**Hand-over after the visit to the regional citizen services agency**

The agency runs public service halls and wants a full-size walking humanoid robot to greet visitors, walk them to the right desk and hand things over. It will buy through a framework tender that other public bodies can join, so plan for 500 robots a year.

What they need:
- Height between 1.5 and 1.9 m, so that standing visitors meet its face. No wider than 600 mm with its arms down, and no heavier than 80 kg.
- It walks at 0.8 m/s on level indoor floors.
- It points, waves, turns its head, and grips with fingered hands. Each hand must hold out a 1 kg bag by its handle, with the arm level and the fingertips at least 600 mm from the shoulder.
- Two hours of work on one charge. The halls already have charging points for 48 V lithium packs.
- Staff change the battery in ten minutes with hand keys.
- No more than 60 V DC anywhere, so that hall staff may open it.
- A stop button that an attendant can reach from behind. It must cut the power to every limb.
- Each hall has a rolling hoist with two shackles, whose pins are 12 mm. The robot must hang from it for storage and service.
- No cables in view from the front, because children pull at them.

The tender's ceiling is 90,000 euros a robot, so our cost should stay under 50,000. Spare parts are scored too: the fewer different ones a depot must hold, the better.

On our side, we are a machine shop that also assembles. Moulds are bought outside, and the budget covers only tools that open in one line, without slides. Our deburring drum takes pieces up to 300 mm. Assembly is by hand, at single stations.

---

**What the joints must hold**

I allow 69 kg in all: 15.5 kg a leg, 5.5 kg an arm, 2 kg for the head, and the rest in the trunk. The cases that size the drives are:
- Arm level, 1 kg bag in the fingers. Shoulder: (3.3 × 0.12 + 1.6 × 0.365 + 0.6 × 0.575 + 1 × 0.62) × 9.81 = 19 N m. Elbow: (1.6 × 0.12 + 0.6 × 0.33 + 1 × 0.375) × 9.81 = 7.5 N m.
- Standing on one leg, hip roll: (38 kg × 0.10 m + 15.5 kg × 0.22 m) × 9.81 = 71 N m.
- Standing on one leg with the knee bent 25 degrees: 633 N × 79 mm = 50 N m.
- Leg held level, hip pitch: (5.5 × 0.12 + 3.5 × 0.5 + 1 × 0.75) × 9.81 = 31 N m.
- Hand level with the bag, wrist: (0.6 × 0.07 + 1 × 0.115) × 9.81 = 1.5 N m.
- Walking at 0.8 m/s in 0.43 m steps gives 0.54 s a step. A knee that bends 50 degrees and back in that time peaks near 290 degrees/s.

**Forty axes from a few drives**

1. **Axes.** Six in each leg, seven in each arm, six in each hand and two in the neck. The waist is rigid; the hips' yaw turns the body.

2. **Five drive sizes for 22 joints.** A drive tailored to each kind of joint would save some grams, but it would about double the drive spares and their set-ups. Housings are 128, 101, 79, 72 and 59 mm in diameter. All share one build: crossed roller bearing, frameless motor, hollow shaft, and absolute encoders on motor and output, so no homing run is needed.

3. **Planetary gears in the legs, strain wave gears in the arms.** At 360 degrees/s a 100:1 set would spin its motor at 6,000 rpm, and its thin flexible cup would take every footfall. Three planetary stages of 30:1 need 1,800 rpm. The arms move slower and need slim joints, so 100:1 strain wave sets suit them.

| Axis | Needs, N m | Rated / peak, N m |
|---|---|---|
| Hip roll | 71 for half of each stride | 68 / 150 |
| Hip pitch, leg held level | 31 | 98 / 270 |
| Knee | 50 | 98 / 270 |
| Shoulder pitch, roll | 19 | 24 / 54 |
| Upper-arm twist, elbow | 7.5 | 7.8 / 28 |
| Wrist swing | 1.5 | 2.6 / 5.2 |

Hip yaw has the same size of drive as hip roll, and forearm twist the same as the elbow.

**Keeping the leg light below the hip**

4. **The knee drive sits on the hip pitch axis.** At the knee, its motor, gears and bearing alone (2.1 kg) would add 2.1 × 0.365² = 0.28 kg m² to the swinging leg, and a 128 mm drum would spoil the slim knee. A 45 mm crank and a steel rod pass the motion down one to one. The crank stands 70 degrees up when the leg is straight, which keeps the linkage off its dead centres from -5 to 140 degrees.

5. **The rod's force is capped at 10 kN.** The lever shrinks toward both ends of travel, so the full 270 N m holds only from 17 to 123 degrees; 154 N m remain at 140, and 116 at -5. In the rod's 16 × 10 mm bar, which is bowed 5 mm, 10 kN gives 63 + 117 = 180 MPa. The eyes may be worse: beside their 16 mm bores, 10 kN / (2 × 4 × 10 mm) gives 125 MPa before the notch effect. That 42CrMo4 steel bears this repeatedly isn't shown; its heat treatment must be set and the eyes' fatigue worked out before release.

6. **The thigh is two milled halves** with five M5 screws and two dowels. In one piece, cutters would hardly reach the room for crank and rod.

7. **Two drives in the calf work the ankle** through rods to the heel. Moving together they pitch the foot, moving apart they roll it, so both share every load. Their 118 N m peak holds the whole weight 118 / 677 = 174 mm ahead of the ankle, just past the toe. At 80 kg it would be 150 mm, short of the toe, so this must be summed again with the brakes' mass. A drive on each ankle axis would be larger and sit lower.

**Arms and hands**

8. **The wrist uses two linear actuators** of 200 N on a 23 mm lever: 9.2 N m peak in pitch. Two more rotary drives would lengthen the forearm and load the elbow, which has little torque to spare.

9. **Each finger has its own screw actuator in the palm**: 110 N × 7 mm = 0.77 N m where the lever is shortest. A link bends the fingertip along with the finger. Two small servos move the thumb.

**Trunk, power and cables**

10. **The trunk is a box of 6061 plates** with 8 mm sides and bulkhead. A cast tub would need a tool and still have its bores machined. The bulkhead spreads the computers' heat, and two fans draw air in at the flanks. Each side frame ends in a lug with a 13 mm hole, outside the back cover, for the hoist's pins.

11. **A 48 V, 700 Wh pack slides in from the back.** Thirteen cells reach 54.6 V when full. Braking can push the rail higher, so the power board has a chopper that holds it under 60 V.

12. **Each limb has one chain of power and CAN**, from board to board through the hollow shafts. Separate cables to every drive would crowd the hip's 9.7 mm bore.

**Covers from simple moulds**

13. **PC-ABS shells, most of them 2.2 mm thick**, split so that each mould opens in one line. The covers round the battery and power board, and the lids over the driver boards of hips, knees and forearm twists, are of the flame-retardant grade. Shins, forearms and shoes fit either side, which saves moulds.

**Making**
- Links: milled 7075; pelvis and trunk plates: milled 6061. Yokes, shanks and forearm pieces serve left and right. Thigh halves, shanks, knee rods, side frames, breast plate and pelvis are over 300 mm long, too long for the drum, so a chamfer mill breaks their edges.
- Drive housings, caps and flanges: turned, then drilled. Rotor hubs: turned.
- Knee cranks and rods, ankle cranks and crosses: milled 42CrMo4.
- Covers: injection moulded, except the shoulder caps of 5052 sheet. Soles and finger pads: die cut.
- Bought: motors, gear sets, bearings, servos, linear actuators, sensors, computers, battery.

**Assembly and service**
1. Build each drive on the bench, from its output side backward.
2. Hang the pelvis. Add the hips, then the inner thigh halves.
3. Build knee drive, crank, rod and shank into each outer thigh half, and close it against the inner one. Add feet and ankle drives.
4. Bolt on the trunk frame. Build the arms outward, threading each cable before the next link.
5. Add neck and head, computers and power board, then the front covers.
6. Slide in the battery and fit the rear covers.

For a battery change the robot hangs from the hoist, since its joints go limp. Two screws free the door and two more the pack; its leads unplug through the opening.

**Check against the brief**
- Height: 1,690 mm, met. Width: 494 mm over the elbow covers, met.
- Mass: 69 kg, met on the budget; to be weighed. The leg brakes and the larger pack come on top, and have 80 - 69 = 11 kg to fit in.
- Speed: the knee's 360 degrees/s covers the 290 needed; walking is to be tested.
- Reach: 680 mm with straight fingers, and 605 + 38 × cos 45° = 632 mm with them half bent round a handle, met.
- Pointing, waving and turning the head: met by the joints' ranges (shoulder pitch ±170, elbow 0 to 118, neck yaw ±45 degrees); grip is to be tested.
- 1 kg in each hand: not shown yet. On the allowed masses, elbow and upper-arm twist keep only 0.3 N m, or 4%. A heavier forearm would use that up, so the masses of forearm and hand must be summed piece by piece; if they are over, those pieces must be lightened or both drives enlarged.
- Two hours: 330 W × 2 h = 660 Wh of 700. That leaves 6% with a new pack, which ageing will use up; to be tested. To last until it has faded to 80%, the pack must hold 660 / 0.8 = 825 Wh, about 0.9 kg more, plus 1.25 times what the leg brakes asked for below will draw. The door passes hardly a larger case, so it is to be checked whether the cells fit the present one.
- 48 V charging points: met for voltage; the plug is to be matched.
- Battery change in ten minutes: hoisting and four screws; to be timed once the lugs are moved out to suit the shackles.
- 60 V: 54.6 V from the pack, met; the limit while braking is to be tested.
- Stop button: on the back, 1.32 m up, and it opens the supply of all limbs. Met, at a price: the joints have no brakes, so a standing robot collapses. That saves mass in 22 drives, and attendants must be trained for it, but 69 kg may fall on a visitor. The twelve leg drives need spring-applied brakes, and the button a timer relay that first lets the robot set both feet down; the stance must be tested, and the hip roll's load summed again with the brakes' mass. The hip yaw, hip pitch and knee drives have under 4 mm to grow, so the pelvis and the thigh covers must make room for the brakes.
- Hoist: the 12 mm pins pass the 13 mm holes, but the back cover leaves little room beside the lugs, so the shackles' fit is to be tested. It will fail as drawn: 10 mm inside the lug, the cover lies about 5 mm from the pin's axis, less than the pin's 6 mm radius. The lugs must stand further out, as far as the hoist's shackles ask.
- Cables hidden from the front: missed. Most run inside, but short lengths stay in view above the hip pitch drives, under the elbows and at the thumbs. Each of these places needs a guard that clears the joint's travel, at the cost of more moulds.
- Cost: not costed; all pieces, moulds and assembly hours must be priced for 500 a year against the 50,000 euros. Five drive sizes, pieces that fit both sides and moulds without slides serve it, and the spares list too.

Other weak spots: the leg motors' lasting torque leaves 6 to 7% for gear losses (2.4 × 30 = 72 N m for 68 at the hip roll), which three stages may exceed. The gears' maker must state the losses, and the rated torques be corrected for them. The hip roll can't hold a one-legged pose for long.

**A robot that drops when stopped**

None of the changes above is in the model that follows yet: leg brakes and their room, timer relay, larger pack, hoist lugs, cable guards. All of them hold up its release. The pack can't follow later: a new one has 40 Wh to spare in two hours, or 1.7 W for each brake held open, and such brakes usually draw more.

design.py (build123d, millimetres) builds the pieces and their assembly, and ends with product, the parts list, where each made piece names the folder of its shop programs. Its other words: bodies: what moves as one, the first standing still; joins: how the copies of a body hold; joints: a tree, each at 0 in the pose drawn; loops: pins that close a linkage; couples: gears, screws, belts and cables; order: each copy with the way it comes from, and how far; show: about six seconds of the product at work; yearly: how many are made in a year; spec: the ratings, loads, sizes and flows of such a product; drives: what moves each axis; tools: tool points with their payload; balances: it walks, flies, swims or balances; harnesses: wires and cables with their ends, holds and runs, cut to length; tolerances: datums, sizes and fits that matter, by piece. Part 1 of 6:

FILE: design.py
"""Full-size walking service humanoid: 40 driven axes, 1690 mm, 69 kg.

Each link is drawn hanging straight, about its own joint: x to the robot's left, y to its back, z up.
Trunk and head are drawn at their standing heights. Left pieces are drawn, right ones mirrored.
"""
import math
from bisect import bisect
from collections import defaultdict
from dataclasses import dataclass, field, replace
from functools import cache
from itertools import accumulate

from build123d import *

# ---------------------------------------------------------------- skeleton
HEIGHT = 1690
ANKLE_H, SHANK, THIGH = 60, 365, 365
HIP_PITCH_Z = ANKLE_H + SHANK + THIGH
HIP_DROP = 125  # roll axis above the pitch axis
HIP_Z = HIP_PITCH_Z + HIP_DROP
HIP_X, LEG_X = 100, 120  # yaw axis; plane of knee and ankle
SHOULDER_X, SHOULDER_Z = 195, 1335
UPPER_ARM, ARM_TWIST = 245, 135  # shoulder to elbow, and to the twist's seam
FOREARM, FOREARM_TWIST = 260, 108  # elbow to wrist, and to the twist's seam
NECK_Y, NECK_Z = 42, 1472  # yaw axis and its output face
NOD_Y, NOD_Z = -8, 1504  # pitch axis of the head
SIDES = {"left": 1, "right": -1}

# Ranges in degrees from the straight stance; positive is forward, outward or bent.
RANGES = {"hip roll": (-37, 40), "hip yaw": (-75, 75), "hip pitch": (-50, 110), "knee": (-5, 140), "ankle pitch": (-30, 52), "ankle roll": (-28, 28),
          "shoulder pitch": (-170, 170), "shoulder roll": (-30, 95), "arm twist": (-170, 170), "elbow": (0, 118), "forearm twist": (-170, 170),
          "wrist pitch": (-45, 45), "wrist swing": (-30, 30), "neck yaw": (-45, 45), "neck pitch": (-23, 23),
          "finger": (0, 90), "thumb swing": (0, 120), "thumb bend": (0, 45)}
POSE = defaultdict(float, {"right hip pitch": 28, "right knee": 25, "left hip pitch": -15, "right shoulder pitch": -11, "right shoulder roll": 16,
                           "right elbow": 17, "left shoulder pitch": 0, "left shoulder roll": 20, "left elbow": 19, "right forearm twist": 10,
                           "right finger": 44, "left finger": 44, "right thumb swing": 80, "left thumb swing": 45, "right thumb bend": 17, "left thumb bend": 30})


def sin(degrees):
    return math.sin(math.radians(degrees))


def cos(degrees):
    return math.cos(math.radians(degrees))


def polar(r, angle, centre=(0, 0)):
    return centre[0] + r * cos(angle), centre[1] + r * sin(angle)


def bolt_circle(pcd, count, start=0, centre=(0, 0)):
    return [polar(pcd / 2, start + 360 * k / count, centre) for k in range(count)]


LEG_HEIGHT = THIGH * cos(POSE["right hip pitch"]) + SHANK * cos(POSE["right hip pitch"] - POSE["right knee"])
CROUCH = THIGH + SHANK - LEG_HEIGHT
POSE["left knee"] = POSE["left hip pitch"] + math.degrees(math.acos((LEG_HEIGHT - THIGH * cos(POSE["left hip pitch"])) / SHANK))
POSE.update({f"{side} ankle pitch": POSE[f"{side} knee"] - POSE[f"{side} hip pitch"] for side in SIDES})

# ---------------------------------------------------------------- skins
WALL, SEAM, DRAFT, EDGE_DRAFT = 2.2, 0.6, 1.5, 0.6
LAND, SHUT_OFF = 0.7, 4  # the least edge where a seam leaves the skin at a slant; the lean of steel that shuts on steel


@dataclass(frozen=True)
class Skin:
    """Rows from the bottom up: z, x from, x to, y of the front, y of the back, fullness (back, front), y of the parting."""
    rows: tuple
    start: tuple = None  # depth and kind of a closed lower end
    end: tuple = None  # the same for the upper end


HEAD = Skin(((1464, -50, 50, -88, 68, 2.6, -10), (1472, -59, 59, -97, 73, 2.6, -10), (1484, -65, 65, -103, 78, 2.6, -10), (1510, -73, 73, -109, 85, 2.5, -10),
             (1545, -79, 79, -114, 90, 2.4, -10), (1590, -82, 82, -115, 92, 2.4, -10), (HEIGHT, -81, 81, -113, 91, 2.4, -10)), end=(68, "crown"))
TRUNK = Skin(((906, -104, 104, -98, 128, 3.2, 0), (930, -110, 110, -111, 140, 3.2, 0), (975, -116, 116, -123, 148, (3.6, 3), 0), (1030, -119, 119, -129, 150, (4, 3), 0),
              (1120, -122, 122, -133, 152, (4, 3), 0), (1200, -133, 133, -134, 152, (3.6, 3), 0), (1265, -141, 141, -131, 147, (3.4, 3), 0),
              (1335, -141, 141, -116, 130, (3.2, 2.8), 0), (1372, -139, 139, -101, 116, (3, 2.7), 0), (1396, -132, 132, -89, 104, 2.6, 0),
              (1412, -110, 110, -77, 95, 2.4, 0), (1424, -84, 84, -68, 87, 2.3, 0), (1432, -64, 64, -63, 81, 2.3, 0)))
NAPE_LIP = Skin(((1428, -62, 62, -62, 80, 2.3, 0), (1440, -62, 62, -62, 80, 2.3, 0)))  # blunts the edge round the neck
UPPER_ARM_SKIN = Skin(((-ARM_TWIST + SEAM, -44, 44, -45, 45, 2.3, 0), (-95, -45, 45, -48, 48, 2.4, 0), (-55, -42, 46, -53, 53, 2.6, 0), (-20, -46, 47, -57, 57, 2.9, 0),
                       (48, -48, 48, -58, 58, 3, 0)), end=(48, "z"))
ELBOW_SKIN = Skin(((-142, -38, 50, -36, 36, 3, 0), (-110, -40, 52, -39, 39, 3, 0), (-70, -43, 48, -42, 42, 2.6, 0), (-35, -44, 45, -44, 44, 2.3, 0), (-SEAM, -44, 44, -45, 45, 2.3, 0)))
CUFF_SKIN = Skin(((0.8 - FOREARM_TWIST, -38.5, 37, -37, 37, 2.3, 0), (-85, -41, 39, -38, 38, 2.4, 0), (-60, -46, 42, -39, 39, 2.6, 0), (-30, -51, 45, -41, 41, 2.8, 0)))
FOREARM_SKIN = Skin(((-134, -31, 31, -35, 27, 3, 0), (-100, -33, 33, -36, 30, 2.9, 0), (-50, -35, 35, -37, 34, 2.7, 0), (-SEAM, -37, 37, -37, 37, 2.3, 0)))
THIGH_SKIN = Skin(((-402, -37, 37, -24, 18, 3.6, -6), (-385, -41, 41, -42, 30, 3.6, -6), (-365, -44, 44, -56, 34, 3.6, -6), (-330, -47, 47, -72, 37, 3.5, -6),
                   (-270, -50, 53, -79, 44, 3.4, -6), (-190, -53, 63, -81, 58, 3.4, -6), (-120, -59, 75, -81, 71, 3.5, -6), (-80, -77, 84, -80, 76, 3.8, -6),
                   (-40, -90, 88, -79, 78, 4.2, -6), (5, -91, 89, -77, 77, 4.4, -6), (42, -89, 87, -64, 64, 4.2, -6), (62, -83, 80, -44, 42, 4, -6), (71, -76, 73, -28, 24, 3.6, -6)))
SHIN_SKIN = Skin(((-322, -25, 25, -31, 21, (3.4, 2.8), -12), (-265, -31, 31, -43, 25, 2.8, -12), (-215, -39, 39, -57, 33, 3, -12), (-175, -43.5, 43.5, -63, 37, 3.2, -12),
                  (-105, -44, 44, -65, 38, 3.2, -12), (-55, -43, 43, -63, 34, 3, -12), (-20, -38, 38, -59, 26, 2.6, -12), (10, -32, 32, -53, 16, 2.6, -12), (34, -27, 27, -44, 6, 2.6, -12)))
SHOE_SKIN = Skin(((-55, -49, 49, -170, 84, (4, 2.6), -85), (-42, -48, 48, -168, 83, (4, 2.6), -80), (-31, -46, 46, -154, 82, (3.8, 2.6), -66), (-22, -44, 44, -122, 81, (3.5, 2.6), -40),
                  (-12, -42, 42, -90, 79, (3.2, 2.6), -14), (-2, -40, 40, -70, 77, (3, 2.6), 4)))

# Seams and openings as seen from the front or the side: corners (x or y, z, radius).
SHIELD_EDGE = ((56, 1046, 30), (160, 1180, 5), (160, 1500, 5))
CHEST_LAND = (1096, 1127, 1131)  # heights between which that edge has a land on its inner side, and of the land at the parting
COLLAR_EDGE = ((65, 1372, 10), (80, 1400, 12), (150, 1440, 5), (150, 1500, 5))
THROAT, NAPE_EDGE = ((42, 1413, 20), (72, 1440, 5)), ((68, 1384, 15), (80, 1400, 12), (150, 1440, 5), (150, 1500, 5))
NOSE_EDGE = ((44, 911, 22), (160, 1057, 5), (160, 1500, 5))
LIGHT_ARC = ((58, 1257, 42), (107, 1184, 2), (112, 1187, 2), (63, 1268, 48))
GATE_ROOM = 0.5  # a bonded inset stands back from its seam where its gate is cut off
BEZEL, SENSOR_WINDOWS = (74, 997, 1041, 16), ((-26, 26, 1004, 1032, 4), (40, 65, 1004, 1032, 8), (-65, -40, 1004, 1032, 8))
LUMBAR_EDGE = ((72, 972, 12), (92, 1002, 12), (160, 1006, 5))
BELT_LINE, DOOR = 1133, (84, 999, 1220, 12)
FLANK_OVAL, FLANK_SLOTS = [(0, 1158, 14), (0, 1224, 14)], range(1156, 1227, 7)  # the fans draw their air in here
EAR_OVAL, NECK_NOTCH = [(-10, 1555, 24), (-10, 1598, 30)], (31, 1508)
THIGH_SCOOP = ((-120, -160, 5), (-46, -112, 5), (66, -34, 45), (70, 120, 5), (-120, 120, 5))
THIGH_INNER_EDGE = ((-19, -440, 5), (-19, -366, 4), (-38, -345, 20), (-50, -116, 40), (-78, -45, 60), (-80, 28, 6), (-140, 34, 5), (-140, -440, 5))
KNEE_CAP_EDGE = ((19, -440, 5), (19, -366, 4), (36, -352, 20), (44, -312, 4), (90, -295, 5), (90, -440, 5))
KNEE_CAP_LIP = ((-57, -358, 2), (-52, -331, 30), (-47, -315, 8), (-18, -310, 0.5), (-18, -290, 2), (-80, -290, 2), (-80, -358, 2))  # blunts its thin edge
THIGH_LANDS, PANEL_LAND_TOP, KNEE_LAND = {-1: (-346, -114), 1: (-194, -114)}, 22, (-312, -308.5)  # heights between which the front and rear seams have lands
THIGH_SEAM = 0.9  # between the covers and the panels that are let into them
KNEE_NOTCH, KNEE_PIT = (19, -338, 11), ((-4, -302, 20), (60, -385, 5), (120, -385, 5), (120, -150, 5), (44, -172, 30))
KNEE_FACET, WELT = (-75.5, -316, 22), (0.8, -46)  # y and z of its upper edge, and its lean; how far the welt stands out, and its top
HIP_OVAL = [(0, -62, 20), (0, 2, 38)]
SHIN_SHOULDER = ((70, -66, 5), (30, -44, 30), (12, -16, 25), (12, 60, 2))
ELBOW_ARCH = ((-70, -200, 5), (41, -200, 5), (40, -64, 30), (14, -38, 25), (-22, -40, 25), (-42, -66, 10), (-70, -68, 5))
FOREARM_PAD = (21, -132, -12, 8)
BOSS_D, PILOT_D, PILOT_DEPTH, WELL_D, WELL_FLOOR = 5.6, 2.4, 24, 6.6, 2  # screw bosses and wells of the covers
CLEAR = {1.6: 1.8, 2: 2.4, 2.5: 2.9, 3: 3.4, 4: 4.5, 5: 5.5, 6: 6.6, 8: 9}  # clearance holes, ISO 273 medium
PITCH = {2: 0.4, 2.5: 0.45, 3: 0.5, 4: 0.7, 5: 0.8, 6: 1, 8: 1.25}  # ISO metric coarse
CAP_HEAD = {2: (3.8, 1.5), 2.5: (4.5, 2), 3: (5.5, 2.5), 4: (7, 3), 5: (8.5, 4), 6: (10, 5)}  # ISO 4762: head, key
COUNTERBORE = {2.5: 5.3, 3: 6.4}  # for those heads, after DIN 974
BUTTON_HEAD = {3: (5.7, 1.65, 2), 4: (7.6, 2.2, 2.5), 5: (9.5, 2.75, 3), 6: (10.5, 3.3, 4)}  # ISO 7380: head, height, key
PLAY, PRESS, BOND, LEAD_IN = 0.04, 0.05, 0.05, 0.4  # on the diameter; chamfer of fits
EDGE_BREAK = 0.3  # on the square edges of milled pieces
TIGHT, SLIP = {3: 2.98, 4: 3.98, 5: 4.98, 6: 5.98, 8: 7.97}, 0.03  # reamed holes that grip m6 pins; play of those that slip onto them
F7, PIN_GRIP = 0.02, 0.04  # a pivot pin is so much under its bush's size; a pin's or shaft's seat so much under it

# ---------------------------------------------------------------- joint modules, inside
NOSE_H, OUTPUT_Z, PILOT_H = 8, 9, 2  # above the bearing cap's shoulder; the last above the output face
ROLLER_TOP, NIP = 5, 0.15  # upper side of the crossed roller bearing; gap that the screws close to clamp each of its rings
ROTOR_BEARING_W, SPRING_H, AIR_GAP, CUP_WALL = 4, 2, 0.6, 1.5
WEB_GAP, BEARING_BOND = 0.5, 0.03  # the rotor's hub clears the end bell and the outer ring in it; play of a bonded outer ring
BELL_T, BELL_SPIGOT, BOARD_GAP, BOARD_T, LID_H, HOOD_H = 2, 3, 3.5, 1.6, 15.6, 10
RING_TEETH, SUN_TEETH, PLANETS = 84, (36, 42, 42), 6  # from the output stage back: 3.33 x 3 x 3 = 30 to 1
GEAR_PLAY, CARRIER_T, CASE_FLANGE, CASE_PILOT = 0.3, 1.8, 2.5, 2
# Both encoders read nonius tracks of fine poles on steel backs, whose field dies away within 2 mm.
ENCODER_D, ENCODER_CUP, ENCODER_T, ENCODER_GAP = 29, (30, 45), 1.7, 1.3  # a disc; the ring that goes round one; from the board to their faces
HEAT_PAD, HEAT_PAD_Y = (28, 10, 1), 29.5  # under the leg drivers' bridges
PHASE_PITCH, PHASE_WIRE = 5, 1.6  # where the motor's leads enter the driver board


@dataclass(frozen=True)
class Driver:
    """A round driver board; its sockets lie on its x axis."""
    name: str
    d: float
    bore: float
    screw_angles: tuple
    pegs: tuple = ()  # of Micro-Fit 3.0 sockets

    @property
    def screws(self):
        return [polar(self.d / 2 - 3.5, a) for a in self.screw_angles]

    @property
    def phases(self):
        return [(k * PHASE_PITCH, self.d / 2 - 3.2) for k in (-1, 0, 1)]


LEG_DRIVER = Driver("Leg driver board", 82, 17, (45, 135, 270), tuple((x, y) for x in (29.8, -31.2) for y in (-5.35, 5.35)))
KNEE_DRIVER = replace(LEG_DRIVER, name="Knee driver board")  # with the ankles' fuses
ANKLE_DRIVER = Driver("Ankle driver board", 66, 13.5, (45, 135, 270))
ARM_DRIVER = Driver("Arm driver board", 49, 13.5, (48, 228))


@dataclass(frozen=True)
class Module:
    """A hollow joint drive along z: its shoulder seats on z = 0, its output looks up, its board down."""
    name: str
    d: float  # housing
    nose: float  # pilot
    cap: float  # thickness of the bearing cap
    front: float  # from the shoulder to the motor's room
    roller: tuple  # crossed roller bearing: bore, outside, width
    bearing: str
    mount: tuple  # bolt circle, count and thread in the shoulder
    output: tuple  # the same in the output, the angle between its screws, and the length of its two dowels
    cap_screws: tuple  # bolt circle, count, thread, length
    bell_screws: tuple  # count, thread
    motor: tuple  # stator diameter, stack, end winding, air gap diameter, rotor bore, bare rim, slots
    torque: float  # of the motor, lasting
    gear: str
    ratio: int
    rating: tuple  # rated and peak N m, degrees a second
    grams: tuple  # stack, windings, rotor, gear set, crossed roller bearing
    shaft: tuple  # bore and outside of the rotor's bearings
    tube: float  # cable tube
    driver: Driver
    stages: tuple = ()  # planetary set: module and face width, from the output stage back
    spline: tuple = ()  # strain wave set: outside, width, bolt circle and screws of the circular spline; the flexspline and the room round it
    fins: int = 0
    lid_bevel: float = 1.2

    bore = property(lambda m: m.roller[0])
    race = property(lambda m: m.roller[1])
    roller_z = property(lambda m: ROLLER_TOP - m.roller[2])
    lip = property(lambda m: m.bore + round(0.7 * (m.race - m.bore)))
    shrink = property(lambda m: round(0.0008 * m.race, 2))  # the outer ring stays tight at 85 C
    stack_top = property(lambda m: -(m.front + 1 + m.motor[2]))
    stack_bottom = property(lambda m: m.stack_top - m.motor[1])
    end = property(lambda m: m.stack_bottom - m.motor[2] - 1.5)
    board_z = property(lambda m: m.end - BELL_T - BOARD_GAP)
    planetary = property(lambda m: bool(m.stages))
    case_d = property(lambda m: m.d - 2.4)
    carrier_z = property(lambda m: min(m.roller_z - 2, -6) if m.planetary else -8)
    stage_z = property(lambda m: list(accumulate((-width - 2 * GEAR_PLAY - CARRIER_T for _, width in m.stages), initial=m.carrier_z)))
    tail_z = property(lambda m: m.stage_z[-1] + CARRIER_T - 1 if m.planetary else 1.2 - m.front)  # back of the gear set
    input_z = property(lambda m: (m.tail_z - 1.2, m.stage_z[-2] - GEAR_PLAY) if m.planetary else (m.tail_z, m.tail_z + m.spline[1]))  # of the first sun or wave generator
    input_bore = property(lambda m: m.shaft[0] + 1.5)
    waist = property(lambda m: m.input_bore - 0.5)  # of the rotor's hub, between its seats
    spring_z = property(lambda m: (NIP if m.planetary else m.carrier_z) - SPRING_H)  # the rotor's front bearing floats under it
    pilot = property(lambda m: 16 if m.tube > 10 else 12)
    cap_circle = property(lambda m: bolt_circle(*m.cap_screws[:2], 180 / m.cap_screws[1] * (m.cap_screws[1] != m.mount[1])))
    cap_seat = property(lambda m: -m.cap_screws[2] - 0.5)
    spline_circle = property(lambda m: bolt_circle(*m.spline[2:4]))
    bell_circle = property(lambda m: bolt_circle((m.d + m.motor[0]) / 2, m.bell_screws[0], 180 / m.bell_screws[0]))
    lid_circle = property(lambda m: bolt_circle((m.d + m.motor[0]) / 2, 4)[1:])


THIGH_MODULE = Module("Thigh module", 128, 96, 9.5, 12, (60, 90, 13), "full complement, 32 kN", (108, 8, 5), (48, 8, 6, 42, 20), (120, 16, 3, 14), (4, 3),
                      (115, 20, 4.5, 87, 74, 2.8, 24), 3.5, "planetary reducer, three stages of six planets, rings 63", 30, (98, 270, 360), (440, 305, 250, 800, 330),
                      (15, 21), 11.112, LEG_DRIVER, stages=((0.75, 11), (0.75, 4), (0.75, 2.5)), fins=7, lid_bevel=5.5)  # the inner thigh panel swings past its lid
HIP_MODULE = Module("Hip module", 101, 84, 9.5, 18, (50, 80, 13), "full complement, 27 kN", (94, 8, 4), (38, 6, 5, 60, 20), (92, 16, 3, 14), (4, 3),
                    (85, 23, 4.5, 63, 51, 2.2, 18), 2.4, "planetary reducer, three stages of six planets, rings 42 and 67", 30, (68, 150, 360), (291, 166, 185, 540, 290),
                    (15, 21), 11.112, LEG_DRIVER, stages=((0.8, 6), (0.5, 10), (0.5, 6)), fins=9)
ANKLE_MODULE = Module("Ankle module", 79, 61, 6.5, 12, (40, 56, 8), "slim section with a bore to order, 5.5 kN", (70, 6, 3), (29, 6, 4, 60, 20), (72, 12, 2.5, 10), (3, 2),
                      (70, 10, 4, 51, 42, 2, 18), 0.75, "planetary reducer, three stages of six planets, rings 34 and 50", 30, (21, 59, 480), (89, 95, 52, 245, 70),
                      (10, 15), 6.35, ANKLE_DRIVER, stages=((0.6, 4.5), (0.4, 4.5), (0.4, 2)))
SHOULDER_MODULE = Module("Shoulder module", 72, 56, 7, 28.2, (35, 51, 8), "slim section with a bore to order, 5 kN", (65, 6, 3), (25, 6, 4, 55, 20), (64, 6, 3, 10), (3, 2),
                         (62, 10, 4, 43, 33, 1.8, 18), 0.5, "strain wave reducer, hollow cup set 17", -100, (24, 54, 210), (76, 72, 54, 190, 60),
                         (15, 21), 9.525, ARM_DRIVER, spline=(60, 6.5, 54, 12, 43.2, 46))
ARM_MODULE = Module("Arm module", 59, 45, 7, 25.7, (25, 41, 8), "3.83 kN", (52, 6, 2.5), (18, 6, 3, 40, 18), (52, 6, 2.5, 10), (3, 2),
                    (51, 8, 3.5, 35, 26, 1.6, 18), 0.25, "strain wave reducer, hollow cup set 14", -100, (7.8, 28, 270), (43, 45, 33, 120, 50),
                    (15, 21), 9.525, ARM_DRIVER, spline=(50, 6, 44, 8, 35.6, 38))
TUBE_WALL = 0.7

# ---------------------------------------------------------------- hips and legs, under the covers
RING_T, ARM_RING_T = 8, 5  # walls that carry a leg module and an arm module
HIP_BACK, HIP_CUP, HIP_PLATE = 68, (55.5, 32), 10  # bracket: its rear face; radius and height of its cup; its bolted wall
PELVIS_Y, ROLL_CLOCK = HIP_BACK + OUTPUT_Z, 120  # shoulder of the roll modules; way of their sockets
YOKE_RIB_END = 35  # degrees from the top of the pitch module
THIGH_IN = HIP_X - LEG_X - RING_T / 2 + OUTPUT_Z  # output face of the pitch module
THIGH_SPLIT, THIGH_FORK, THIGH_SIDE, THIGH_CHEEK, THIGH_LUG = 3, 14, 22, 28, 33
THIGH_SCREWS = [(-67, -100), (-68, -180), (48, -95), (33, -162), (21, -200)]
THIGH_DOWELS = [(-68, -130), (44, -125)]
THIGH_FRONT_LUGS, THIGH_REAR_LUGS, THIGH_LUG_X = (-60, (-150, -275)), (42, (-125,)), 28.5  # face and heights of the covers' lugs
THIGH_PANEL_SCREWS, KNEE_CAP_SCREW = [(-10, -135), (-28, -300)], (-30, -338)
KNEE_CRANK, KNEE_LEAD, KNEE_BOW, KNEE_PIN, KNEE_SHAFT, ROD_T = 45, 70, 5, 14, 20, 10  # crank radius; its rise when straight
ROD_W, ROD_EYE, KNEE_PIN_L, KNEE_CLEVIS = 16, 12, 21, -8.6  # inner face of the crank's fork
KNEE_SEAT = round(KNEE_PIN - F7 - PIN_GRIP, 2)
KNEE_JOURNAL = KNEE_SHAFT + 0.01  # k5 in bearing 6004
KNEE_OUTLET, KNEE_SINK, KNEE_EYE = 8.5, 1.5, polar(KNEE_CRANK, 180 - KNEE_LEAD)
SHANK_SIDE, SHANK_SEAT, ANKLE_FORK = 12.5, 8, (11, 18)
CALF = {1: (-12, -98), -1: (-13, -181)}  # ankle modules, by the side that their output faces
CALF_CLOCK = 120  # way of their sockets
SHIN_FRONT_SCREWS, SHIN_REAR_SCREWS = [(-46, -50), (-23, -280)], [(27, -140), (10, -295)]  # y of the flat, z
HEEL, HEEL_HALF, ANKLE_CRANK_T, ANKLE_POST = (54, 12), 17, 6, (22.2, 32.2)
ANKLE_BALL, ANKLE_STUD, EYE_SHANK, EYE_THREAD, BUSH_FLANGE = 16, 10, 36, 14, 1
CRANK_X = SHANK_SEAT + OUTPUT_Z + ANKLE_CRANK_T + ANKLE_STUD
HEEL_X = HEEL_HALF + ANKLE_STUD
ANKLE_RODS = {k: math.dist((CRANK_X, y, z), (HEEL_X, 0, -SHANK)) for k, (y, z) in CALF.items()}
SOLE_T, FOOT_T = 5, 8
FOOT_TOP = SOLE_T + FOOT_T - ANKLE_H
FOOT_SCREWS, SHOE_SCREWS = [(x, y) for x in (-10, 10) for y in (-12, 50)], [(0, -130), (-26, -70), (26, -70)]

# ---------------------------------------------------------------- arms, under the covers
FRAME_X = (102, 110)  # side frames of the trunk
SHOULDER_ROOT = FRAME_X[0] + OUTPUT_Z - SHOULDER_X
ROLL_SEAT, UPPER_PLATE = -22, 6
UPPER_WEB, FOREARM_WEB, FOREARM_BACK = 10, 8, (15.2, 23)  # the plates that carry the arm's bending
FOREARM_WALL, FOREARM_ROOM = (35.5, -18, 26.5, -54), ARM_MODULE.d + 0.6  # radius, x and y of its edges, top; its inside
CAP_R, CAP_T, CAP_HALF, CAP_END, CAP_SCREW = 43, 1.21, 29, -52, -46
TWIST_SEAT = 6  # shoulder of the upper twist module above its seam
ELBOW_Z, ELBOW_SEAT, ELBOW_BLOCK = ARM_TWIST - UPPER_ARM, -21, 10
CUFF_SEAT, CUFF_SCREWS = 8 - FOREARM_TWIST, [polar(32.5, a) for a in (45, -45)]
ELBOW_CAP_SCREWS = [(y, 6) for y in (-19, 19)]
EAR = 8  # half thickness of the ears between the covers' bosses
UPPER_EARS, ELBOW_EARS = [(x, -104) for x in (-36.5, 36.5)], [(x, -9) for x in (-30, 30)]
FOREARM_EARS = [(s * x, z) for s in (-1, 1) for x, z in ((25.5, -7), (21.5, -112))]
WRIST_Z, FOREARM_TOP = FOREARM_TWIST - FOREARM, CUFF_SEAT + FOREARM_TWIST - OUTPUT_Z
WRIST_POST, WRIST_STUD, WRIST_BALL, WRIST_LEVER, WRIST_ANCHOR = 7, 6, 8, -23, (-20, -24)
WRIST_BOARD, WRIST_BOARD_AT, WRIST_BOARD_SCREWS = (34, 44), (10, -60), [(-13, -18), (13, 18)]

# ---------------------------------------------------------------- hands, inside
PALM_X, PALM_HALF, PALM_Z, PALM_ROOM = (-14, 11), 36, (-84, -22), (-78, -30)
PALM_SCREWS, HAND_COVER_SCREWS = [(x, y) for x in (-7, 7) for y in (-7, 7)], [(-18, -26), (0, -81)]
FINGERS = {"index": -27, "middle": -9, "ring": 9, "little": 27}
KNUCKLE, PHALANX, FINGER_LEVER, FINGER_STROKE, FINGER_SLIT = (2, -100), 38, 7, 15, 1.85
FINGER_PIN = 2.02  # oversize, so that it grips in a reamed 2 mm hole
LINK_ROOT, LINK_TIP, LINK_T = polar(6, -50), polar(6, 205), 3.42
LINK_LENGTH = math.dist(LINK_ROOT, (LINK_TIP[0], LINK_TIP[1] - PHALANX))
ACTUATOR_PINS = [(y, -48) for y in (-3, -1, 1, 3)]
PALM_BOARD, PALM_BOARD_AT, PALM_SOCKETS = (64, 32), (2, -60), [(x, -9) for x in (-18, 0, 18)]
THUMB_ROOT, THUMB_REACH, THUMB_DROP, THUMB_SPREAD = (-21, -27, -29), 24, 12, 35  # swing axis; bend axis from it; opening
THUMB_SERVO, THUMB_HORN_X, THUMB_HORN_T, THUMB_BRACKET_T, THUMB_SPOT = (12, 24, 18), 11, 2.7, 4.2, 3.6

# ---------------------------------------------------------------- trunk and head, under the covers
DECK_Z, TOP_Z = (1004, 1014), (1393, 1401)
FRAME_Y, BULKHEAD_Y, BREAST_Y, PLATE_T = (-55, 92), 14, -92, 4
PELVIS_SCREWS = [(x, y) for x in (-80, 0, 80) for y in (PELVIS_Y + 1, PELVIS_Y + 25)]
DECK_SCREWS, TOP_SCREWS = (-40, 14, 62), (-28, 28)  # y of the screws into the side frames
BULKHEAD_SCREWS, BACK_SCREWS = (1040, 1160, 1262), (1255, 1330)
PILLARS, PILLAR_L = [(x, z) for x in (-66, 66) for z in (1075, 1220)], 100
CHEST_BOSSES, WAIST_BOSSES = [(x, z) for x in (-52, 52) for z in (1110, 1325)], [(-30, 965), (30, 965), (-82, 1045), (82, 1045)]
COLLAR_WALL, COLLAR_BOSSES, COLLAR_CAMERAS = -70, [(x, 1386) for x in (-27, 27)], [(x, 1386) for x in (-53, 0, 53)]
NAPE_Y, NAPE_WELLS, BACK_WELLS = 76, [(x, 1397) for x in (-38, 38)], [(x, z) for x in (-88, 88) for z in (1252, 1335)]
DECK_REAR, PELVIS_REAR, LUMBAR_WELLS, FLANK_WELL_Z = 132, PELVIS_Y + 33, [(x, 986) for x in (-60, 60)], 1100
BATTERY_PINS, BATTERY_SOCKET = [(x, 1195) for x in (-20, 20)], (57, 116, 1176)
BATTERY, BATTERY_SCREWS, DOOR_WELLS = (160, 114, 200), [(x, 1009) for x in (-30, 30)], [(0, 1050), (0, 1190)]
POWER_BUTTON, CHARGE_SOCKET, PACK_FACE = (-50, 1095, 10), (50, 1095, 12), 148  # on the pack, and reached through the door: x, z, radius
HOIST_EYE = (104, 1379, 14)  # a lug of each side frame stands out behind the shoulder: y, z, radius
COMPUTERS = {"Motion computer": (1075, (110, 42, 90)), "Perception computer": (1205, (110, 62, 110))}
POWER_BOARD, POWER_BOARD_AT, POWER_BOARD_SCREWS = (170, 62), (BULKHEAD_Y + 6, 1258), [(x, y) for x in (-80, 0, 80) for y in (-26, 26)]
POWER_SOCKETS = {"J1": (2, -14), "J2": (-63, -23), "J3": (63, -23), "J4": (-34, 24), "J5": (34, 24), "J6": (14, 24), "J7": (-44, -14), "J8": (-32, -14),
                 "J9": (-68, 6), "J10": (-14, 24), "J11": (-56, 24), "J12": (56, 24), "J13": (68, 6)}
FANS, FAN, STOP_AT, SPEAKER_AT, DEPTH_CAMERA_Z = [(x, 1292) for x in (-52, 52)], (50, 10, 40), (0, 1322), (0, 1165), 1018
STOP_FACE, STOP_SCREWS = 125, [(x, STOP_AT[1]) for x in (-20, 20)]
FAN_LEADS, GROMMET = [(x, 1266) for x in (-18, 18)], (12, 3)
ARM_HOLE, RING_FACE, RING_WELLS = 128, 141, [(y, -36) for y in (-32, 32)]
LIDAR_Y, LIDAR_SCREWS = -22, [(x, y) for x in (-24, 24) for y in (-18, 18)]
IMU_AT, CAMERA_SCREWS = (0, -62), [(-5.5, -6.5), (5.5, -6.5)]
NECK_SERVO, NECK_MOUNT, NECK_HORN = (44, 34, 2), bolt_circle(30, 4, 45), bolt_circle(16, 4, 45)
HEAD_HALF, HEAD_PLATE_Y, HEAD_REAR_Y = 4, -64, 66
HEAD_PLATE_SCREWS, VISOR_BOSSES, SKULL_WELLS = [(0, 1530), (0, 1562)], [(-44, 1530), (44, 1530), (0, 1652)], [(0, 1560), (0, 1630)]
LED, SHOULDER_LED_Y, EAR_LED, EAR_LED_LEAN = (20, 8, 3), -55.5, (-10, 1596), 30
LIGHT_BAR_Z, DISPLAY_Z, HEAD_CAMERA_Z = 1262, 1592, 1632


# ================================================================ sculpted bodies
UPRIGHT = Plane((0, 0, 0), x_dir=(0, 0, 1), z_dir=(0, 1, 0))


def section(x, y0, y1, z0, z1, n, mid, slope):
    """A full oval across the limb, whose two halves lean in from the parting by the draft."""
    y, half, edges = (y0 + y1) / 2, (y1 - y0) / 2, []
    for high, power in zip((z1 - mid, z0 - mid), n):
        lean = min(slope * abs(high), 0.6 * half)
        turns = [k * math.pi / 200 for k in range(201)]
        rise = [abs(math.sin(t)) ** (2 / power) if 0 < k < 200 else 0 for k, t in enumerate(turns)]
        fine = [(y + (half - lean * r) * math.copysign(abs(math.cos(t)) ** (2 / power), math.cos(t)), mid + high * r) for t, r in zip(turns, rise)]
        run = [0, *accumulate(math.dist(a, b) for a, b in zip(fine, fine[1:]))]
        spots = [(bisect(run, s := run[-1] * k / 12) - 1, s) for k in range(1, 12)]
        between = [[a + (b - a) * (s - run[i]) / (run[i + 1] - run[i]) for a, b in zip(fine[i], fine[i + 1])] for i, s in spots]
        ways = [Vector(0, -lean, way * high).normalized() * (run[-1] / 12) for way in (1, -1)]
        edges.append(Edge.make_spline([Vector(x, *p) for p in (fine[0], *between, fine[-1])], ways, parameters=list(range(13)), scale=False))
    return Wire(edges)


def rounded(row, depth, how):
    """Rows that close an end over a depth: a dome, a fuller crown, or a barrel across the limb."""
    x, y0, y1, z0, z1, n, mid = row
    y, out = (y0 + y1) / 2, []
    for f in (0.12, 0.2, 0.3, 0.4, 0.5, 0.6, 0.7, 0.8, 0.87, 0.93, 0.97, 0.99, 1):
        fz, power = {"dome": (f, 2), "crown": (f, 2.4), "z": (0.6 + 0.4 * f, 2)}[how]
        out.append((x + depth * (1 - (1 - f ** power) ** (1 / power)), y + (y0 - y) * f, y + (y1 - y) * f, mid + (z0 - mid) * fz, mid + (z1 - mid) * fz, n, mid))
    return out


def even(rows):
    """Rows at even steps, on curves that pass through the given ones and never overshoot them."""
    flat = [(*r[:5], *(r[5] if isinstance(r[5], tuple) else (r[5], r[5])), r[6]) for r in rows]
    steps = [math.hypot(b[0] - a[0], max(abs(v - u) for u, v in zip(a[1:5], b[1:5]))) for a, b in zip(flat, flat[1:])]
    rates = [[(v - u) / h for u, v in zip(a, b)] for a, b, h in zip(flat, flat[1:], steps)]
    slopes = [rates[0], *([2 * p * q / (p + q) if p * q > 0 else 0 for p, q in zip(a, b)] for a, b in zip(rates, rates[1:])), rates[-1]]
    out, count = [], min(max(round(sum(steps) / 18), 12, len(rows) + 4), 32)
    for i in range(count):
        s, k = i * sum(steps) / (count - 1), 0
        while k < len(steps) - 1 and s > steps[k]:
            s, k = s - steps[k], k + 1
        t, h = s / steps[k], steps[k]
        r = [(1 + 2 * t) * (1 - t) ** 2 * a + t * (1 - t) ** 2 * h * p + t * t * (3 - 2 * t) * b + t * t * (t - 1) * h * q
             for a, b, p, q in zip(flat[k], flat[k + 1], slopes[k], slopes[k + 1])]
        out.append((*r[:5], (r[5], r[6]), r[7]))
    return out


@cache
def laid(skin, wall=0.0):
    """The skin's rows with their closed ends, moved inward by a wall."""
    rows = list(skin.rows)
    if wall:
        near = [(rows[max(k - 1, 0)], rows[min(k + 1, len(rows) - 1)]) for k in range(len(rows))]
        rows = [(r[0], *(r[i] + wall * math.hypot(1, (b[i] - a[i]) / (b[0] - a[0])) * (1 if i % 2 else -1) for i in range(1, 5)), *r[5:]) for r, (a, b) in zip(rows, near)]
    for way, how in ((1, skin.start), (-1, skin.end)):
        first, rest = (rows[0], rows[1:]) if way > 0 else (rows[-1], rows[-2::-1])
        first = (first[0] + way * (wall if how else -bool(wall)), *first[1:])
        rows = ((rounded(first, way * max(how[0] - wall, 1), how[1]) if how else [first]) + rest)[::way]
    return even(rows)


@cache
def body(skin, wall=0.0):
    """The solid inside a skin; with a wall, the room inside that wall."""
    rows = laid(skin, wall)
    near = [(rows[max(k - 1, 0)], rows[min(k + 1, len(rows) - 1)]) for k in range(len(rows))]
    steep = [min(math.hypot(1, max(abs(b[1] - a[1]), abs(b[2] - a[2])) / (b[0] - a[0])), 4) for a, b in near]
    return Solid.make_loft([UPRIGHT * section(*r, math.tan(math.radians(DRAFT)) * s) for r, s in zip(rows, steep)])


# ================================================================ sketches and features
# An outline is a list of circles (u, v, r) that a belt runs round, anticlockwise; a negative r is an inside bend.
# Across "x" u and v are y and z; across "y" they are x and z; across "z" they are x and y.
WAYS = {"x": Vector(1, 0, 0), "y": Vector(0, 1, 0), "z": Vector(0, 0, 1)}


def spot(axis, level, u, v):
    return Vector({"x": (level, u, v), "y": (u, level, v), "z": (u, v, level)}[axis])


def disc(d, centre=(0, 0)):
    return [(*centre, d / 2)]


def corners(*points):
    """The outline of a polygon whose corners (u, v, radius) are rounded."""
    if sum(a[0] * b[1] - b[0] * a[1] for a, b in zip(points, points[1:] + points[:1])) < 0:
        points = points[::-1]
    out = []
    for a, b, c in zip(points[-1:] + points[:-1], points, points[1:] + points[:1]):
        come, go = (Vector(q[0] - p[0], q[1] - p[1]).normalized() for p, q in ((a, b), (b, c)))
        centre = Vector(b[0], b[1]) + (go - come).normalized() * (b[2] / math.sqrt((1 + come.dot(go)) / 2))
        out.append((centre.X, centre.Y, math.copysign(b[2], come.cross(go).Z)))
    return out


def mirrored(*half):
    """Corners of one half, from the bottom up, with their mirror images."""
    return (*half, *((-u, v, r) for u, v, r in half[::-1]))


def oblong(u0, u1, v0, v1, r=0):
    (u0, u1), (v0, v1) = sorted((u0, u1)), sorted((v0, v1))
    return list(dict.fromkeys([(u0 + r, v0 + r, r), (u1 - r, v0 + r, r), (u1 - r, v1 - r, r), (u0 + r, v1 - r, r)]))


def sketch(axis, level, outline, grow=0.0):
    rings = [(u, v, r + grow) for u, v, r in outline]
    if len(rings) == 1:
        return Face(Wire.make_circle(rings[0][2], Plane(spot(axis, level, *rings[0][:2]), z_dir=WAYS[axis])))
    normals = [math.degrees(math.atan2(b[1] - a[1], b[0] - a[0]) - math.acos((a[2] - b[2]) / math.dist(a[:2], b[:2]))) for a, b in zip(rings, rings[1:] + rings[:1])]
    on, edges = lambda ring, angle: spot(axis, level, *polar(ring[2], angle, ring)), []
    for k, ring in enumerate(rings):
        way = math.copysign(1, ring[2])
        turn = way * ((way * (normals[k] - normals[k - 1]) + 1e-6) % 360)
        if ring[2] and abs(turn) > 0.01:
            edges.append(Edge.make_three_point_arc(on(ring, normals[k - 1]), on(ring, normals[k - 1] + turn / 2), on(ring, normals[k])))
        edges.append(Edge.make_line(on(ring, normals[k]), on(rings[(k + 1) % len(rings)], normals[k])))
    return Face(Wire(edges))


def prism(axis, a, b, outline, draft=0.0):
    """The solid of an outline from level a to level b; with draft it grows toward b."""
    if not draft:
        return Solid.extrude(sketch(axis, a, outline), WAYS[axis] * (b - a))
    grow = abs(b - a) * math.tan(math.radians(draft))
    if len(outline) == 1:
        u, v, r = outline[0]
        return Solid.make_cone(r, r + grow, abs(b - a), Plane(spot(axis, a, u, v), z_dir=WAYS[axis] * (b - a)))
    return Solid.make_loft([sketch(axis, a, outline).outer_wire(), sketch(axis, b, outline, grow).outer_wire()], ruled=True)


def pad(axis, a, b, *outlines, mode=Mode.ADD):
    """Extrudes outlines from level a to level b into the part being built."""
    extrude([sketch(axis, a, outline) for outline in outlines], amount=b - a, dir=WAYS[axis], mode=mode)


def pocket(axis, a, b, *outlines):
    pad(axis, a, b, *outlines, mode=Mode.SUBTRACT)


def holes(axis, a, b, d, centres):
    pocket(axis, a, b, *(disc(d, c) for c in centres))


def turned(*profile, mode=Mode.ADD):
    """Revolves a profile of (diameter, z) about z; a third number chamfers that corner."""
    points = []
    for a, b, c in zip(profile[-1:] + profile[:-1], profile, profile[1:] + profile[:1]):
        before, here, after = (Vector(p[0] / 2, 0, p[1]) for p in (a, b, c))
        points += [here + (p - here).normalized() * b[2] for p in (before, after)] if len(b) > 2 else [here]
    revolve(Face(Wire.make_polygon(points)), Axis.Z, mode=mode)


@dataclass
class Moulding:
    """A cover and the shapes that part its mould. The cavity leaves along way (+1 or -1) of axis."""
    outer: Solid
    room: Solid
    axis: str
    way: int
    under: list  # all that lies on the core's side of the parting
    windows: list = field(default_factory=list)  # openings that the cavity's steel forms
    bosses: list = field(default_factory=list)
    pilots: list = field(default_factory=list)  # blind holes in bosses, from inside
    wells: list = field(default_factory=list)  # screw wells, from outside
    keep: Solid = None  # an inset panel is what lies within this
    plugs: list = field(default_factory=list)  # openings that the core's steel fills as far as the skin

    def wall_at(self, u, v):
        ray = Axis(spot(self.axis, 0, u, v), WAYS[self.axis])
        return self.way * max(self.way * p.dot(WAYS[self.axis]) for p, _ in self.room.find_intersection_points(ray))

    def boss(self, level, centres):
        """Bosses for tapping screws that come from behind, standing on a face at level."""
        for c in centres:
            top = self.wall_at(*c)
            self.bosses.append(prism(self.axis, level, top + self.way * 14, disc(BOSS_D, c), 0.7))
            self.pilots.append(prism(self.axis, level, level + self.way * min(abs(top - level) - 1.5, PILOT_DEPTH), disc(PILOT_D, c), -0.6))
        return self

    def well(self, level, centres):
        """Wells for screws that come from outside, their floors standing on a face at level."""
        for c in centres:
            top, seat = self.wall_at(*c) + self.way * 18, level + self.way * WELL_FLOOR
            self.bosses.append(prism(self.axis, level, top, disc(WELL_D + 3.2, c), 0.7))
            self.wells.append(prism(self.axis, seat, top, disc(WELL_D, c), 0.7) + prism(self.axis, level, seat, disc(CLEAR[3], c)))
        return self


def moulded(m):
    with BuildPart() as cover:
        add(m.outer, clean=False)
        if m.keep:
            add(m.keep, mode=Mode.INTERSECT, clean=False)
        for steel in (*m.under, *m.plugs, *m.windows, m.room - m.bosses if m.bosses else m.room, *([m.wells + m.pilots] if m.wells or m.pilots else [])):
            add(steel, mode=Mode.SUBTRACT, clean=False)
    return max(cover.solids(), key=lambda s: s.volume)


def beyond(axis, level, way):
    """All that lies past a level."""
    return prism(axis, level, level + way * 2000, oblong(-2000, 2000, -2000, 2000))


def half(skin, way, under=(), windows=()):
    """The front (-1) or rear (+1) half shell of a skin."""
    return Moulding(body(skin), body(skin, WALL), "y", way, [beyond("y", skin.rows[0][6] + way * SEAM / 2, -way), *under], list(windows))


# ================================================================ joint modules
def make_bearing_cap(m):
    """Holds the crossed roller bearing against its lip, and takes the screws that mount the module."""
    back, seat, (thread, _) = NIP - m.cap, m.race - m.shrink, m.cap_screws[2:]
    with BuildPart() as cap:
        turned((seat, back, LEAD_IN), (m.d, back, 0.3), (m.d, 0, 0.3), (m.nose - PLAY, 0), (m.nose - PLAY, NOSE_H, 0.6), (m.lip, NOSE_H, LEAD_IN), (m.lip, ROLLER_TOP), (seat, ROLLER_TOP))
        holes("z", 0, back, m.mount[2], mount_circle(m))
        holes("z", 0, back, CLEAR[thread], m.cap_circle)
        holes("z", 0, m.cap_seat, COUNTERBORE[thread], m.cap_circle)
    return cap.part


def make_housing(m):
    stator, _, _, _, _, rim, _ = m.motor
    thread, length = m.cap_screws[2:]
    fins = [p for z in (m.end + 10 + 3 * k for k in range(m.fins)) for p in ((m.d, z), (m.d - 2.4, z), (m.d - 2.4, z + 1.5), (m.d, z + 1.5))]
    if m.planetary:  # the gear case's flange is clamped in a recess
        face = -m.cap - CASE_FLANGE
        front = [(m.d, face + CASE_PILOT, 0.3), (m.case_d, face + CASE_PILOT, 0.3), (m.case_d, face), (stator - 2 * rim + 1, face), (stator - 2 * rim + 1, m.stack_top)]
    else:  # a spigot clamps the bearing, and the circular spline seats behind
        face, outside, room = -m.cap, m.spline[0] + 0.02, m.spline[5]
        front = [(m.d, face, 0.3), (m.race - m.shrink - PLAY, face), (m.race - m.shrink - PLAY, m.roller_z, 0.3), (room, m.roller_z), (room, m.input_z[1]), (outside, m.input_z[1]),
                 (outside, m.stack_top)]
    with BuildPart() as housing:
        turned((stator + BOND, m.end, LEAD_IN), (m.d, m.end, 0.3), *fins, *front, (stator + BOND, m.stack_top))
        holes("z", face, m.cap_seat - length - 2.5, thread, m.cap_circle)
        holes("z", m.end, m.end + 2 * m.bell_screws[1] + 2.5, m.bell_screws[1], m.bell_circle + m.lid_circle * (m.driver is LEG_DRIVER))
        if m.spline:
            holes("z", m.input_z[1], m.input_z[1] + 8.5, 3, m.spline_circle)
    return housing.part


def make_output_flange(m):
    top, rim = ROLLER_TOP, m.lip - 0.4
    with BuildPart() as flange:
        turned((m.tube + BOND, NIP, 0.3), (m.bore + 0.02, NIP, LEAD_IN), (m.bore + 0.02, top), (m.bore + 6, top), (m.bore + 6, top + 0.3), (rim, top + 0.3), (rim, top + 1.1),
               (rim - 1.3, top + 1.1), (rim - 1.3, top + 2.6), (rim, top + 2.6), (rim, OUTPUT_Z, 0.3), (m.pilot - PLAY, OUTPUT_Z),
               (m.pilot - PLAY, OUTPUT_Z + PILOT_H, LEAD_IN), (m.tube + BOND, OUTPUT_Z + PILOT_H, LEAD_IN))
        holes("z", 0, OUTPUT_Z, CLEAR[m.output[2]], output_circle(m))
        holes("z", 0, OUTPUT_Z, TIGHT[m.output[2]], output_dowels(m))
    return flange.part


def output_circle(m, clock=0, centre=(0, 0)):
    """The screws stand in two groups, between the dowels."""
    pcd, count, _, step, _ = m.output
    return [polar(pcd / 2, clock + side + step * (k - (count - 2) / 4), centre) for side in (90, 270) for k in range(count // 2)]


def output_dowels(m, clock=0, centre=(0, 0)):
    """They pass the torque from gear set to flange to link, and keep the joint's zero."""
    return bolt_circle(m.output[0], 2, clock, centre)


def mount_circle(m, clock=0, centre=(0, 0)):
    return bolt_circle(*m.mount[:2], clock + 180 / m.mount[1], centre)


def ring(inside, outside, z0, z1, edge=0.0):
    """A plain ring or, with no bore, a pin; its outer edges may be chamfered."""
    chamfer_by = (edge,) * bool(edge)
    with BuildPart() as part:
        turned((inside, z0), (outside, z0, *chamfer_by), (outside, z1, *chamfer_by), (inside, z1))
    return part.part


def make_cable_tube(m):
    """Turns with the output and carries its encoder disc; both mouths are countersunk for the cable."""
    inside, low = m.tube - 2 * TUBE_WALL, m.board_z - BOARD_T - (0 if m.planetary else ENCODER_GAP + ENCODER_T)
    with BuildPart() as tube:
        turned((inside, low, LEAD_IN), (m.tube, low), (m.tube, OUTPUT_Z), (inside, OUTPUT_Z, LEAD_IN))
    return tube.part


def make_rotor_hub(m):
    journal, seat, bore, (low, high) = m.shaft[0], m.motor[4] - BOND, math.ceil(2 * m.tube + 2) / 2, m.input_z
    web, rim, stub = max(m.stack_bottom - 1, m.end + ROTOR_BEARING_W + WEB_GAP), m.stack_top + 2, m.end - BELL_T if m.planetary else m.board_z + ENCODER_GAP
    shoulder, waist = m.spring_z - ROTOR_BEARING_W, m.waist
    cup = [(seat - 2 * CUP_WALL, rim), (seat - 2 * CUP_WALL, low)] if m.planetary else [(journal + 4, rim), (journal + 4, low)]
    with BuildPart() as hub:
        turned((bore, stub), (journal, stub, 0.3), (journal, m.end + ROTOR_BEARING_W), (waist, m.end + ROTOR_BEARING_W), (waist, web), (seat, web, LEAD_IN), (seat, rim - 1), (seat + 2, rim - 1),
               (seat + 2, rim), *cup, (m.input_bore + PRESS, low), (m.input_bore + PRESS, high), (waist, high), (waist, shoulder), (journal, shoulder), (journal, m.spring_z, 0.3), (bore, m.spring_z))
    return hub.part


def make_end_bell(m):
    """Locates the rotor. A wave generator thrusts both ways, so behind a strain wave set the bearing is bonded in with retaining compound."""
    (stator, *_, rim, _), seat, back = m.motor, m.shaft[1], m.end - BELL_T
    snug, spigot = seat - 0.01 if m.planetary else seat + BEARING_BOND, stator - 2 * rim + 0.6
    with BuildPart() as bell:
        turned((seat - 1.5, back), (m.d, back), (m.d, m.end), (stator - PLAY, m.end), (stator - PLAY, m.end + BELL_SPIGOT), (spigot, m.end + BELL_SPIGOT), (spigot, m.end + 0.8),
               (seat + 4, m.end + 0.8), (seat + 4, m.end + ROTOR_BEARING_W), (snug, m.end + ROTOR_BEARING_W, LEAD_IN), (snug, m.end), (seat - 1.5, m.end))
        posts = [(x, -y) for x, y in m.driver.screws]
        pad("z", back, m.board_z, *(disc(5, c) for c in posts))
        holes("z", m.board_z, m.end + 1, 2, posts)
        holes("z", back, m.end, m.bell_screws[1] + 0.2, m.bell_circle + m.lid_circle * (m.driver is LEG_DRIVER))
        lead = -m.driver.phases[1][1]
        pocket("z", back, m.end + 1, [(-PHASE_PITCH, lead, 2), (PHASE_PITCH, lead, 2)])
        if m.planetary:
            pocket("z", back, back + 1.2, disc(ENCODER_CUP[1] + 2))
        if m.driver is LEG_DRIVER:  # the land that takes the bridges' heat
            wide, long, thick = HEAT_PAD
            pad("z", back, m.board_z + thick, oblong(-wide / 2, wide / 2, -HEAT_PAD_Y - long / 2, -HEAT_PAD_Y + long / 2, 1))
    return bell.part


def make_heat_pad():
    wide, long, thick = HEAT_PAD
    with BuildPart() as sheet:
        pad("z", 0, thick, oblong(-wide / 2, wide / 2, -long / 2, long / 2, 1))
    return sheet.part


def lid_shell(m):
    back = m.end - BELL_T
    top = back - LID_H
    with BuildPart() as outer:
        turned((0, back + 1), (m.d, back + 1), (m.d, back - 2), (m.driver.d + 11, back - 2), (m.driver.d + 7, top, m.lid_bevel), (0, top))
    with BuildPart() as room:
        turned((0, back + 2), (m.driver.d + 8, back + 2), (m.driver.d + 3.8, top + 1.6, m.lid_bevel - 0.8), (0, top + 1.6))
    notch = prism("z", back - 4, top - 1, oblong(m.driver.d / 2 - 6, m.d, -13, 13, 2), 1)
    bays = [prism("z", back, top - 1, [(x, y, 3.2), (1.3 * x, 1.3 * y, 3.2)], 1) for x, y in m.bell_circle]  # round the heads of the bell's screws
    wells = [prism("z", back - 2, top - 1, disc(6.2, c), 1) + prism("z", back, back - 2, disc(CLEAR[3], c)) for c in m.lid_circle]
    bosses = [prism("z", back, top, disc(8.8, c), 1) for c in m.bell_circle + m.lid_circle if math.hypot(*c) < m.driver.d / 2 + 9]
    return Moulding(outer.solid(), room.solid(), "z", -1, [beyond("z", back, 1)], [notch], bosses, wells=wells + bays)


def make_module_lid(m):
    return moulded(lid_shell(m))


def make_roller_outer(m):
    pitch, mid, r = (m.bore + m.race) / 2, (m.roller_z + ROLLER_TOP) / 2, m.roller[2] / 4
    with BuildPart() as race:
        turned((pitch + 0.5, m.roller_z), (m.race, m.roller_z, 0.5), (m.race, ROLLER_TOP, 0.5), (pitch + 0.5, ROLLER_TOP), (pitch + 0.5, mid + r), (pitch + 0.5 + 2 * r, mid), (pitch + 0.5, mid - r))
    return race.part


def make_roller_inner(m):
    """The row of crossed rollers is drawn as one ridge on this ring."""
    pitch, mid, r = (m.bore + m.race) / 2, (m.roller_z + ROLLER_TOP) / 2, m.roller[2] / 4 + 0.45
    with BuildPart() as race:
        turned((m.bore, m.roller_z, 0.5), (pitch - 0.5, m.roller_z), (pitch - 0.5, mid - r), (pitch - 0.5 + 2 * r, mid), (pitch - 0.5, mid + r), (pitch - 0.5, ROLLER_TOP), (m.bore, ROLLER_TOP, 0.5))
    return race.part


def make_output_seal(m):
    """An O-ring of 1 mm cord, drawn squeezed in its groove."""
    z = ROLLER_TOP + 1.85
    with BuildPart() as seal:
        turned((m.lip - 1.7, z - 0.55, 0.3), (m.lip + 0.2, z - 0.55, 0.3), (m.lip + 0.2, z + 0.55, 0.3), (m.lip - 1.7, z + 0.55, 0.3))
    return seal.part

def make_gear_case(m):
    """The three ring gears, at their pitch diameters. Their flange is bolted between cap and housing, and its spigot clamps the bearing."""
    large, small = (RING_TEETH * module for module, _ in m.stages[:2])
    tail, under, step, spigot = m.motor[4] - 2 * CUP_WALL - 1.2, -m.cap - CASE_FLANGE, m.stage_z[1] + CARRIER_T, m.race - m.shrink - PLAY
    mouth, floor = max(large, m.bore + 7), m.stages[-1][0] * SUN_TEETH[-1] + 3
    with BuildPart() as case:
        turned((0, m.roller_z), (spigot, m.roller_z, 0.3), (spigot, -m.cap), (m.case_d - PLAY, -m.cap), (m.case_d - PLAY, under, 0.3), (0, under))
        pad("z", -m.cap, -m.front, disc(large + 8))
        pad("z", -m.front, m.tail_z, disc(tail))
        for d, z in ((m.lip, m.roller_z - 0.4), (mouth, m.carrier_z - GEAR_PLAY), (large, step), (small, m.tail_z + 1), (floor, m.tail_z)):
            pocket("z", m.roller_z, z, disc(d))
        holes("z", -m.cap, under, CLEAR[m.cap_screws[2]], m.cap_circle)
    return case.part


def make_circular_spline(m):
    with BuildPart() as spline:
        add(ring(m.spline[4] + 0.4, m.spline[0], *m.input_z, 0.3))
        holes("z", *m.input_z, CLEAR[3], m.spline_circle)
    return spline.part


def output_thread(m):
    return m.carrier_z if m.planetary else m.carrier_z + 1


def make_gear_output(m):
    """The output hub, with the flexspline's cup or the planets. The two floating suns and their carriers are drawn in one with it"""
    seat = m.shaft[1] + 0.01
    with BuildPart() as carrier:
        turned((m.tube + 1, m.carrier_z), (m.bore + 6, m.carrier_z), (m.bore + 6, m.roller_z), (m.bore - PLAY, m.roller_z), (m.bore - PLAY, 0, LEAD_IN), (m.tube + 1, 0))
        for (module, width), teeth, top, under in zip(m.stages, SUN_TEETH, m.stage_z, m.stage_z[1:]):
            planets = bolt_circle(module * (RING_TEETH + teeth) / 2, PLANETS)
            pad("z", top, top - GEAR_PLAY - width, *(disc(module * (RING_TEETH - teeth) / 2 - GEAR_PLAY, c) for c in planets))
            if under != m.stage_z[-1]:
                pad("z", top - GEAR_PLAY, under, disc(module * (teeth + 2)))
                pad("z", under + CARRIER_T, under, disc(m.stages[-1][0] * RING_TEETH - 2))
        if m.planetary:
            pocket("z", 0, m.tail_z, disc(m.input_bore + 0.3))
            pocket("z", 0, m.carrier_z, disc(seat))
        else:
            flex = m.spline[4]
            turned((flex - 1.2, m.tail_z), (flex, m.tail_z), (flex, m.roller_z - 1), (m.bore, m.roller_z - 1), (m.bore, m.roller_z - 1.6), (flex - 1.2, m.roller_z - 1.6))
            turned((seat, m.spring_z - ROTOR_BEARING_W - 0.5, LEAD_IN), (seat + 4, m.spring_z - ROTOR_BEARING_W - 0.5), (seat + 4, m.carrier_z), (seat, m.carrier_z))
        holes("z", 0, output_thread(m), m.output[2], output_circle(m))
        holes("z", 0, -5.8, m.output[2] + 2 * SLIP, output_dowels(m))
    return carrier.part


def make_gear_input(m):
    """The first sun or the wave generator."""
    return ring(m.input_bore, m.stages[-1][0] * SUN_TEETH[-1] if m.planetary else m.spline[4] - 1.6, *m.input_z, 0.3)
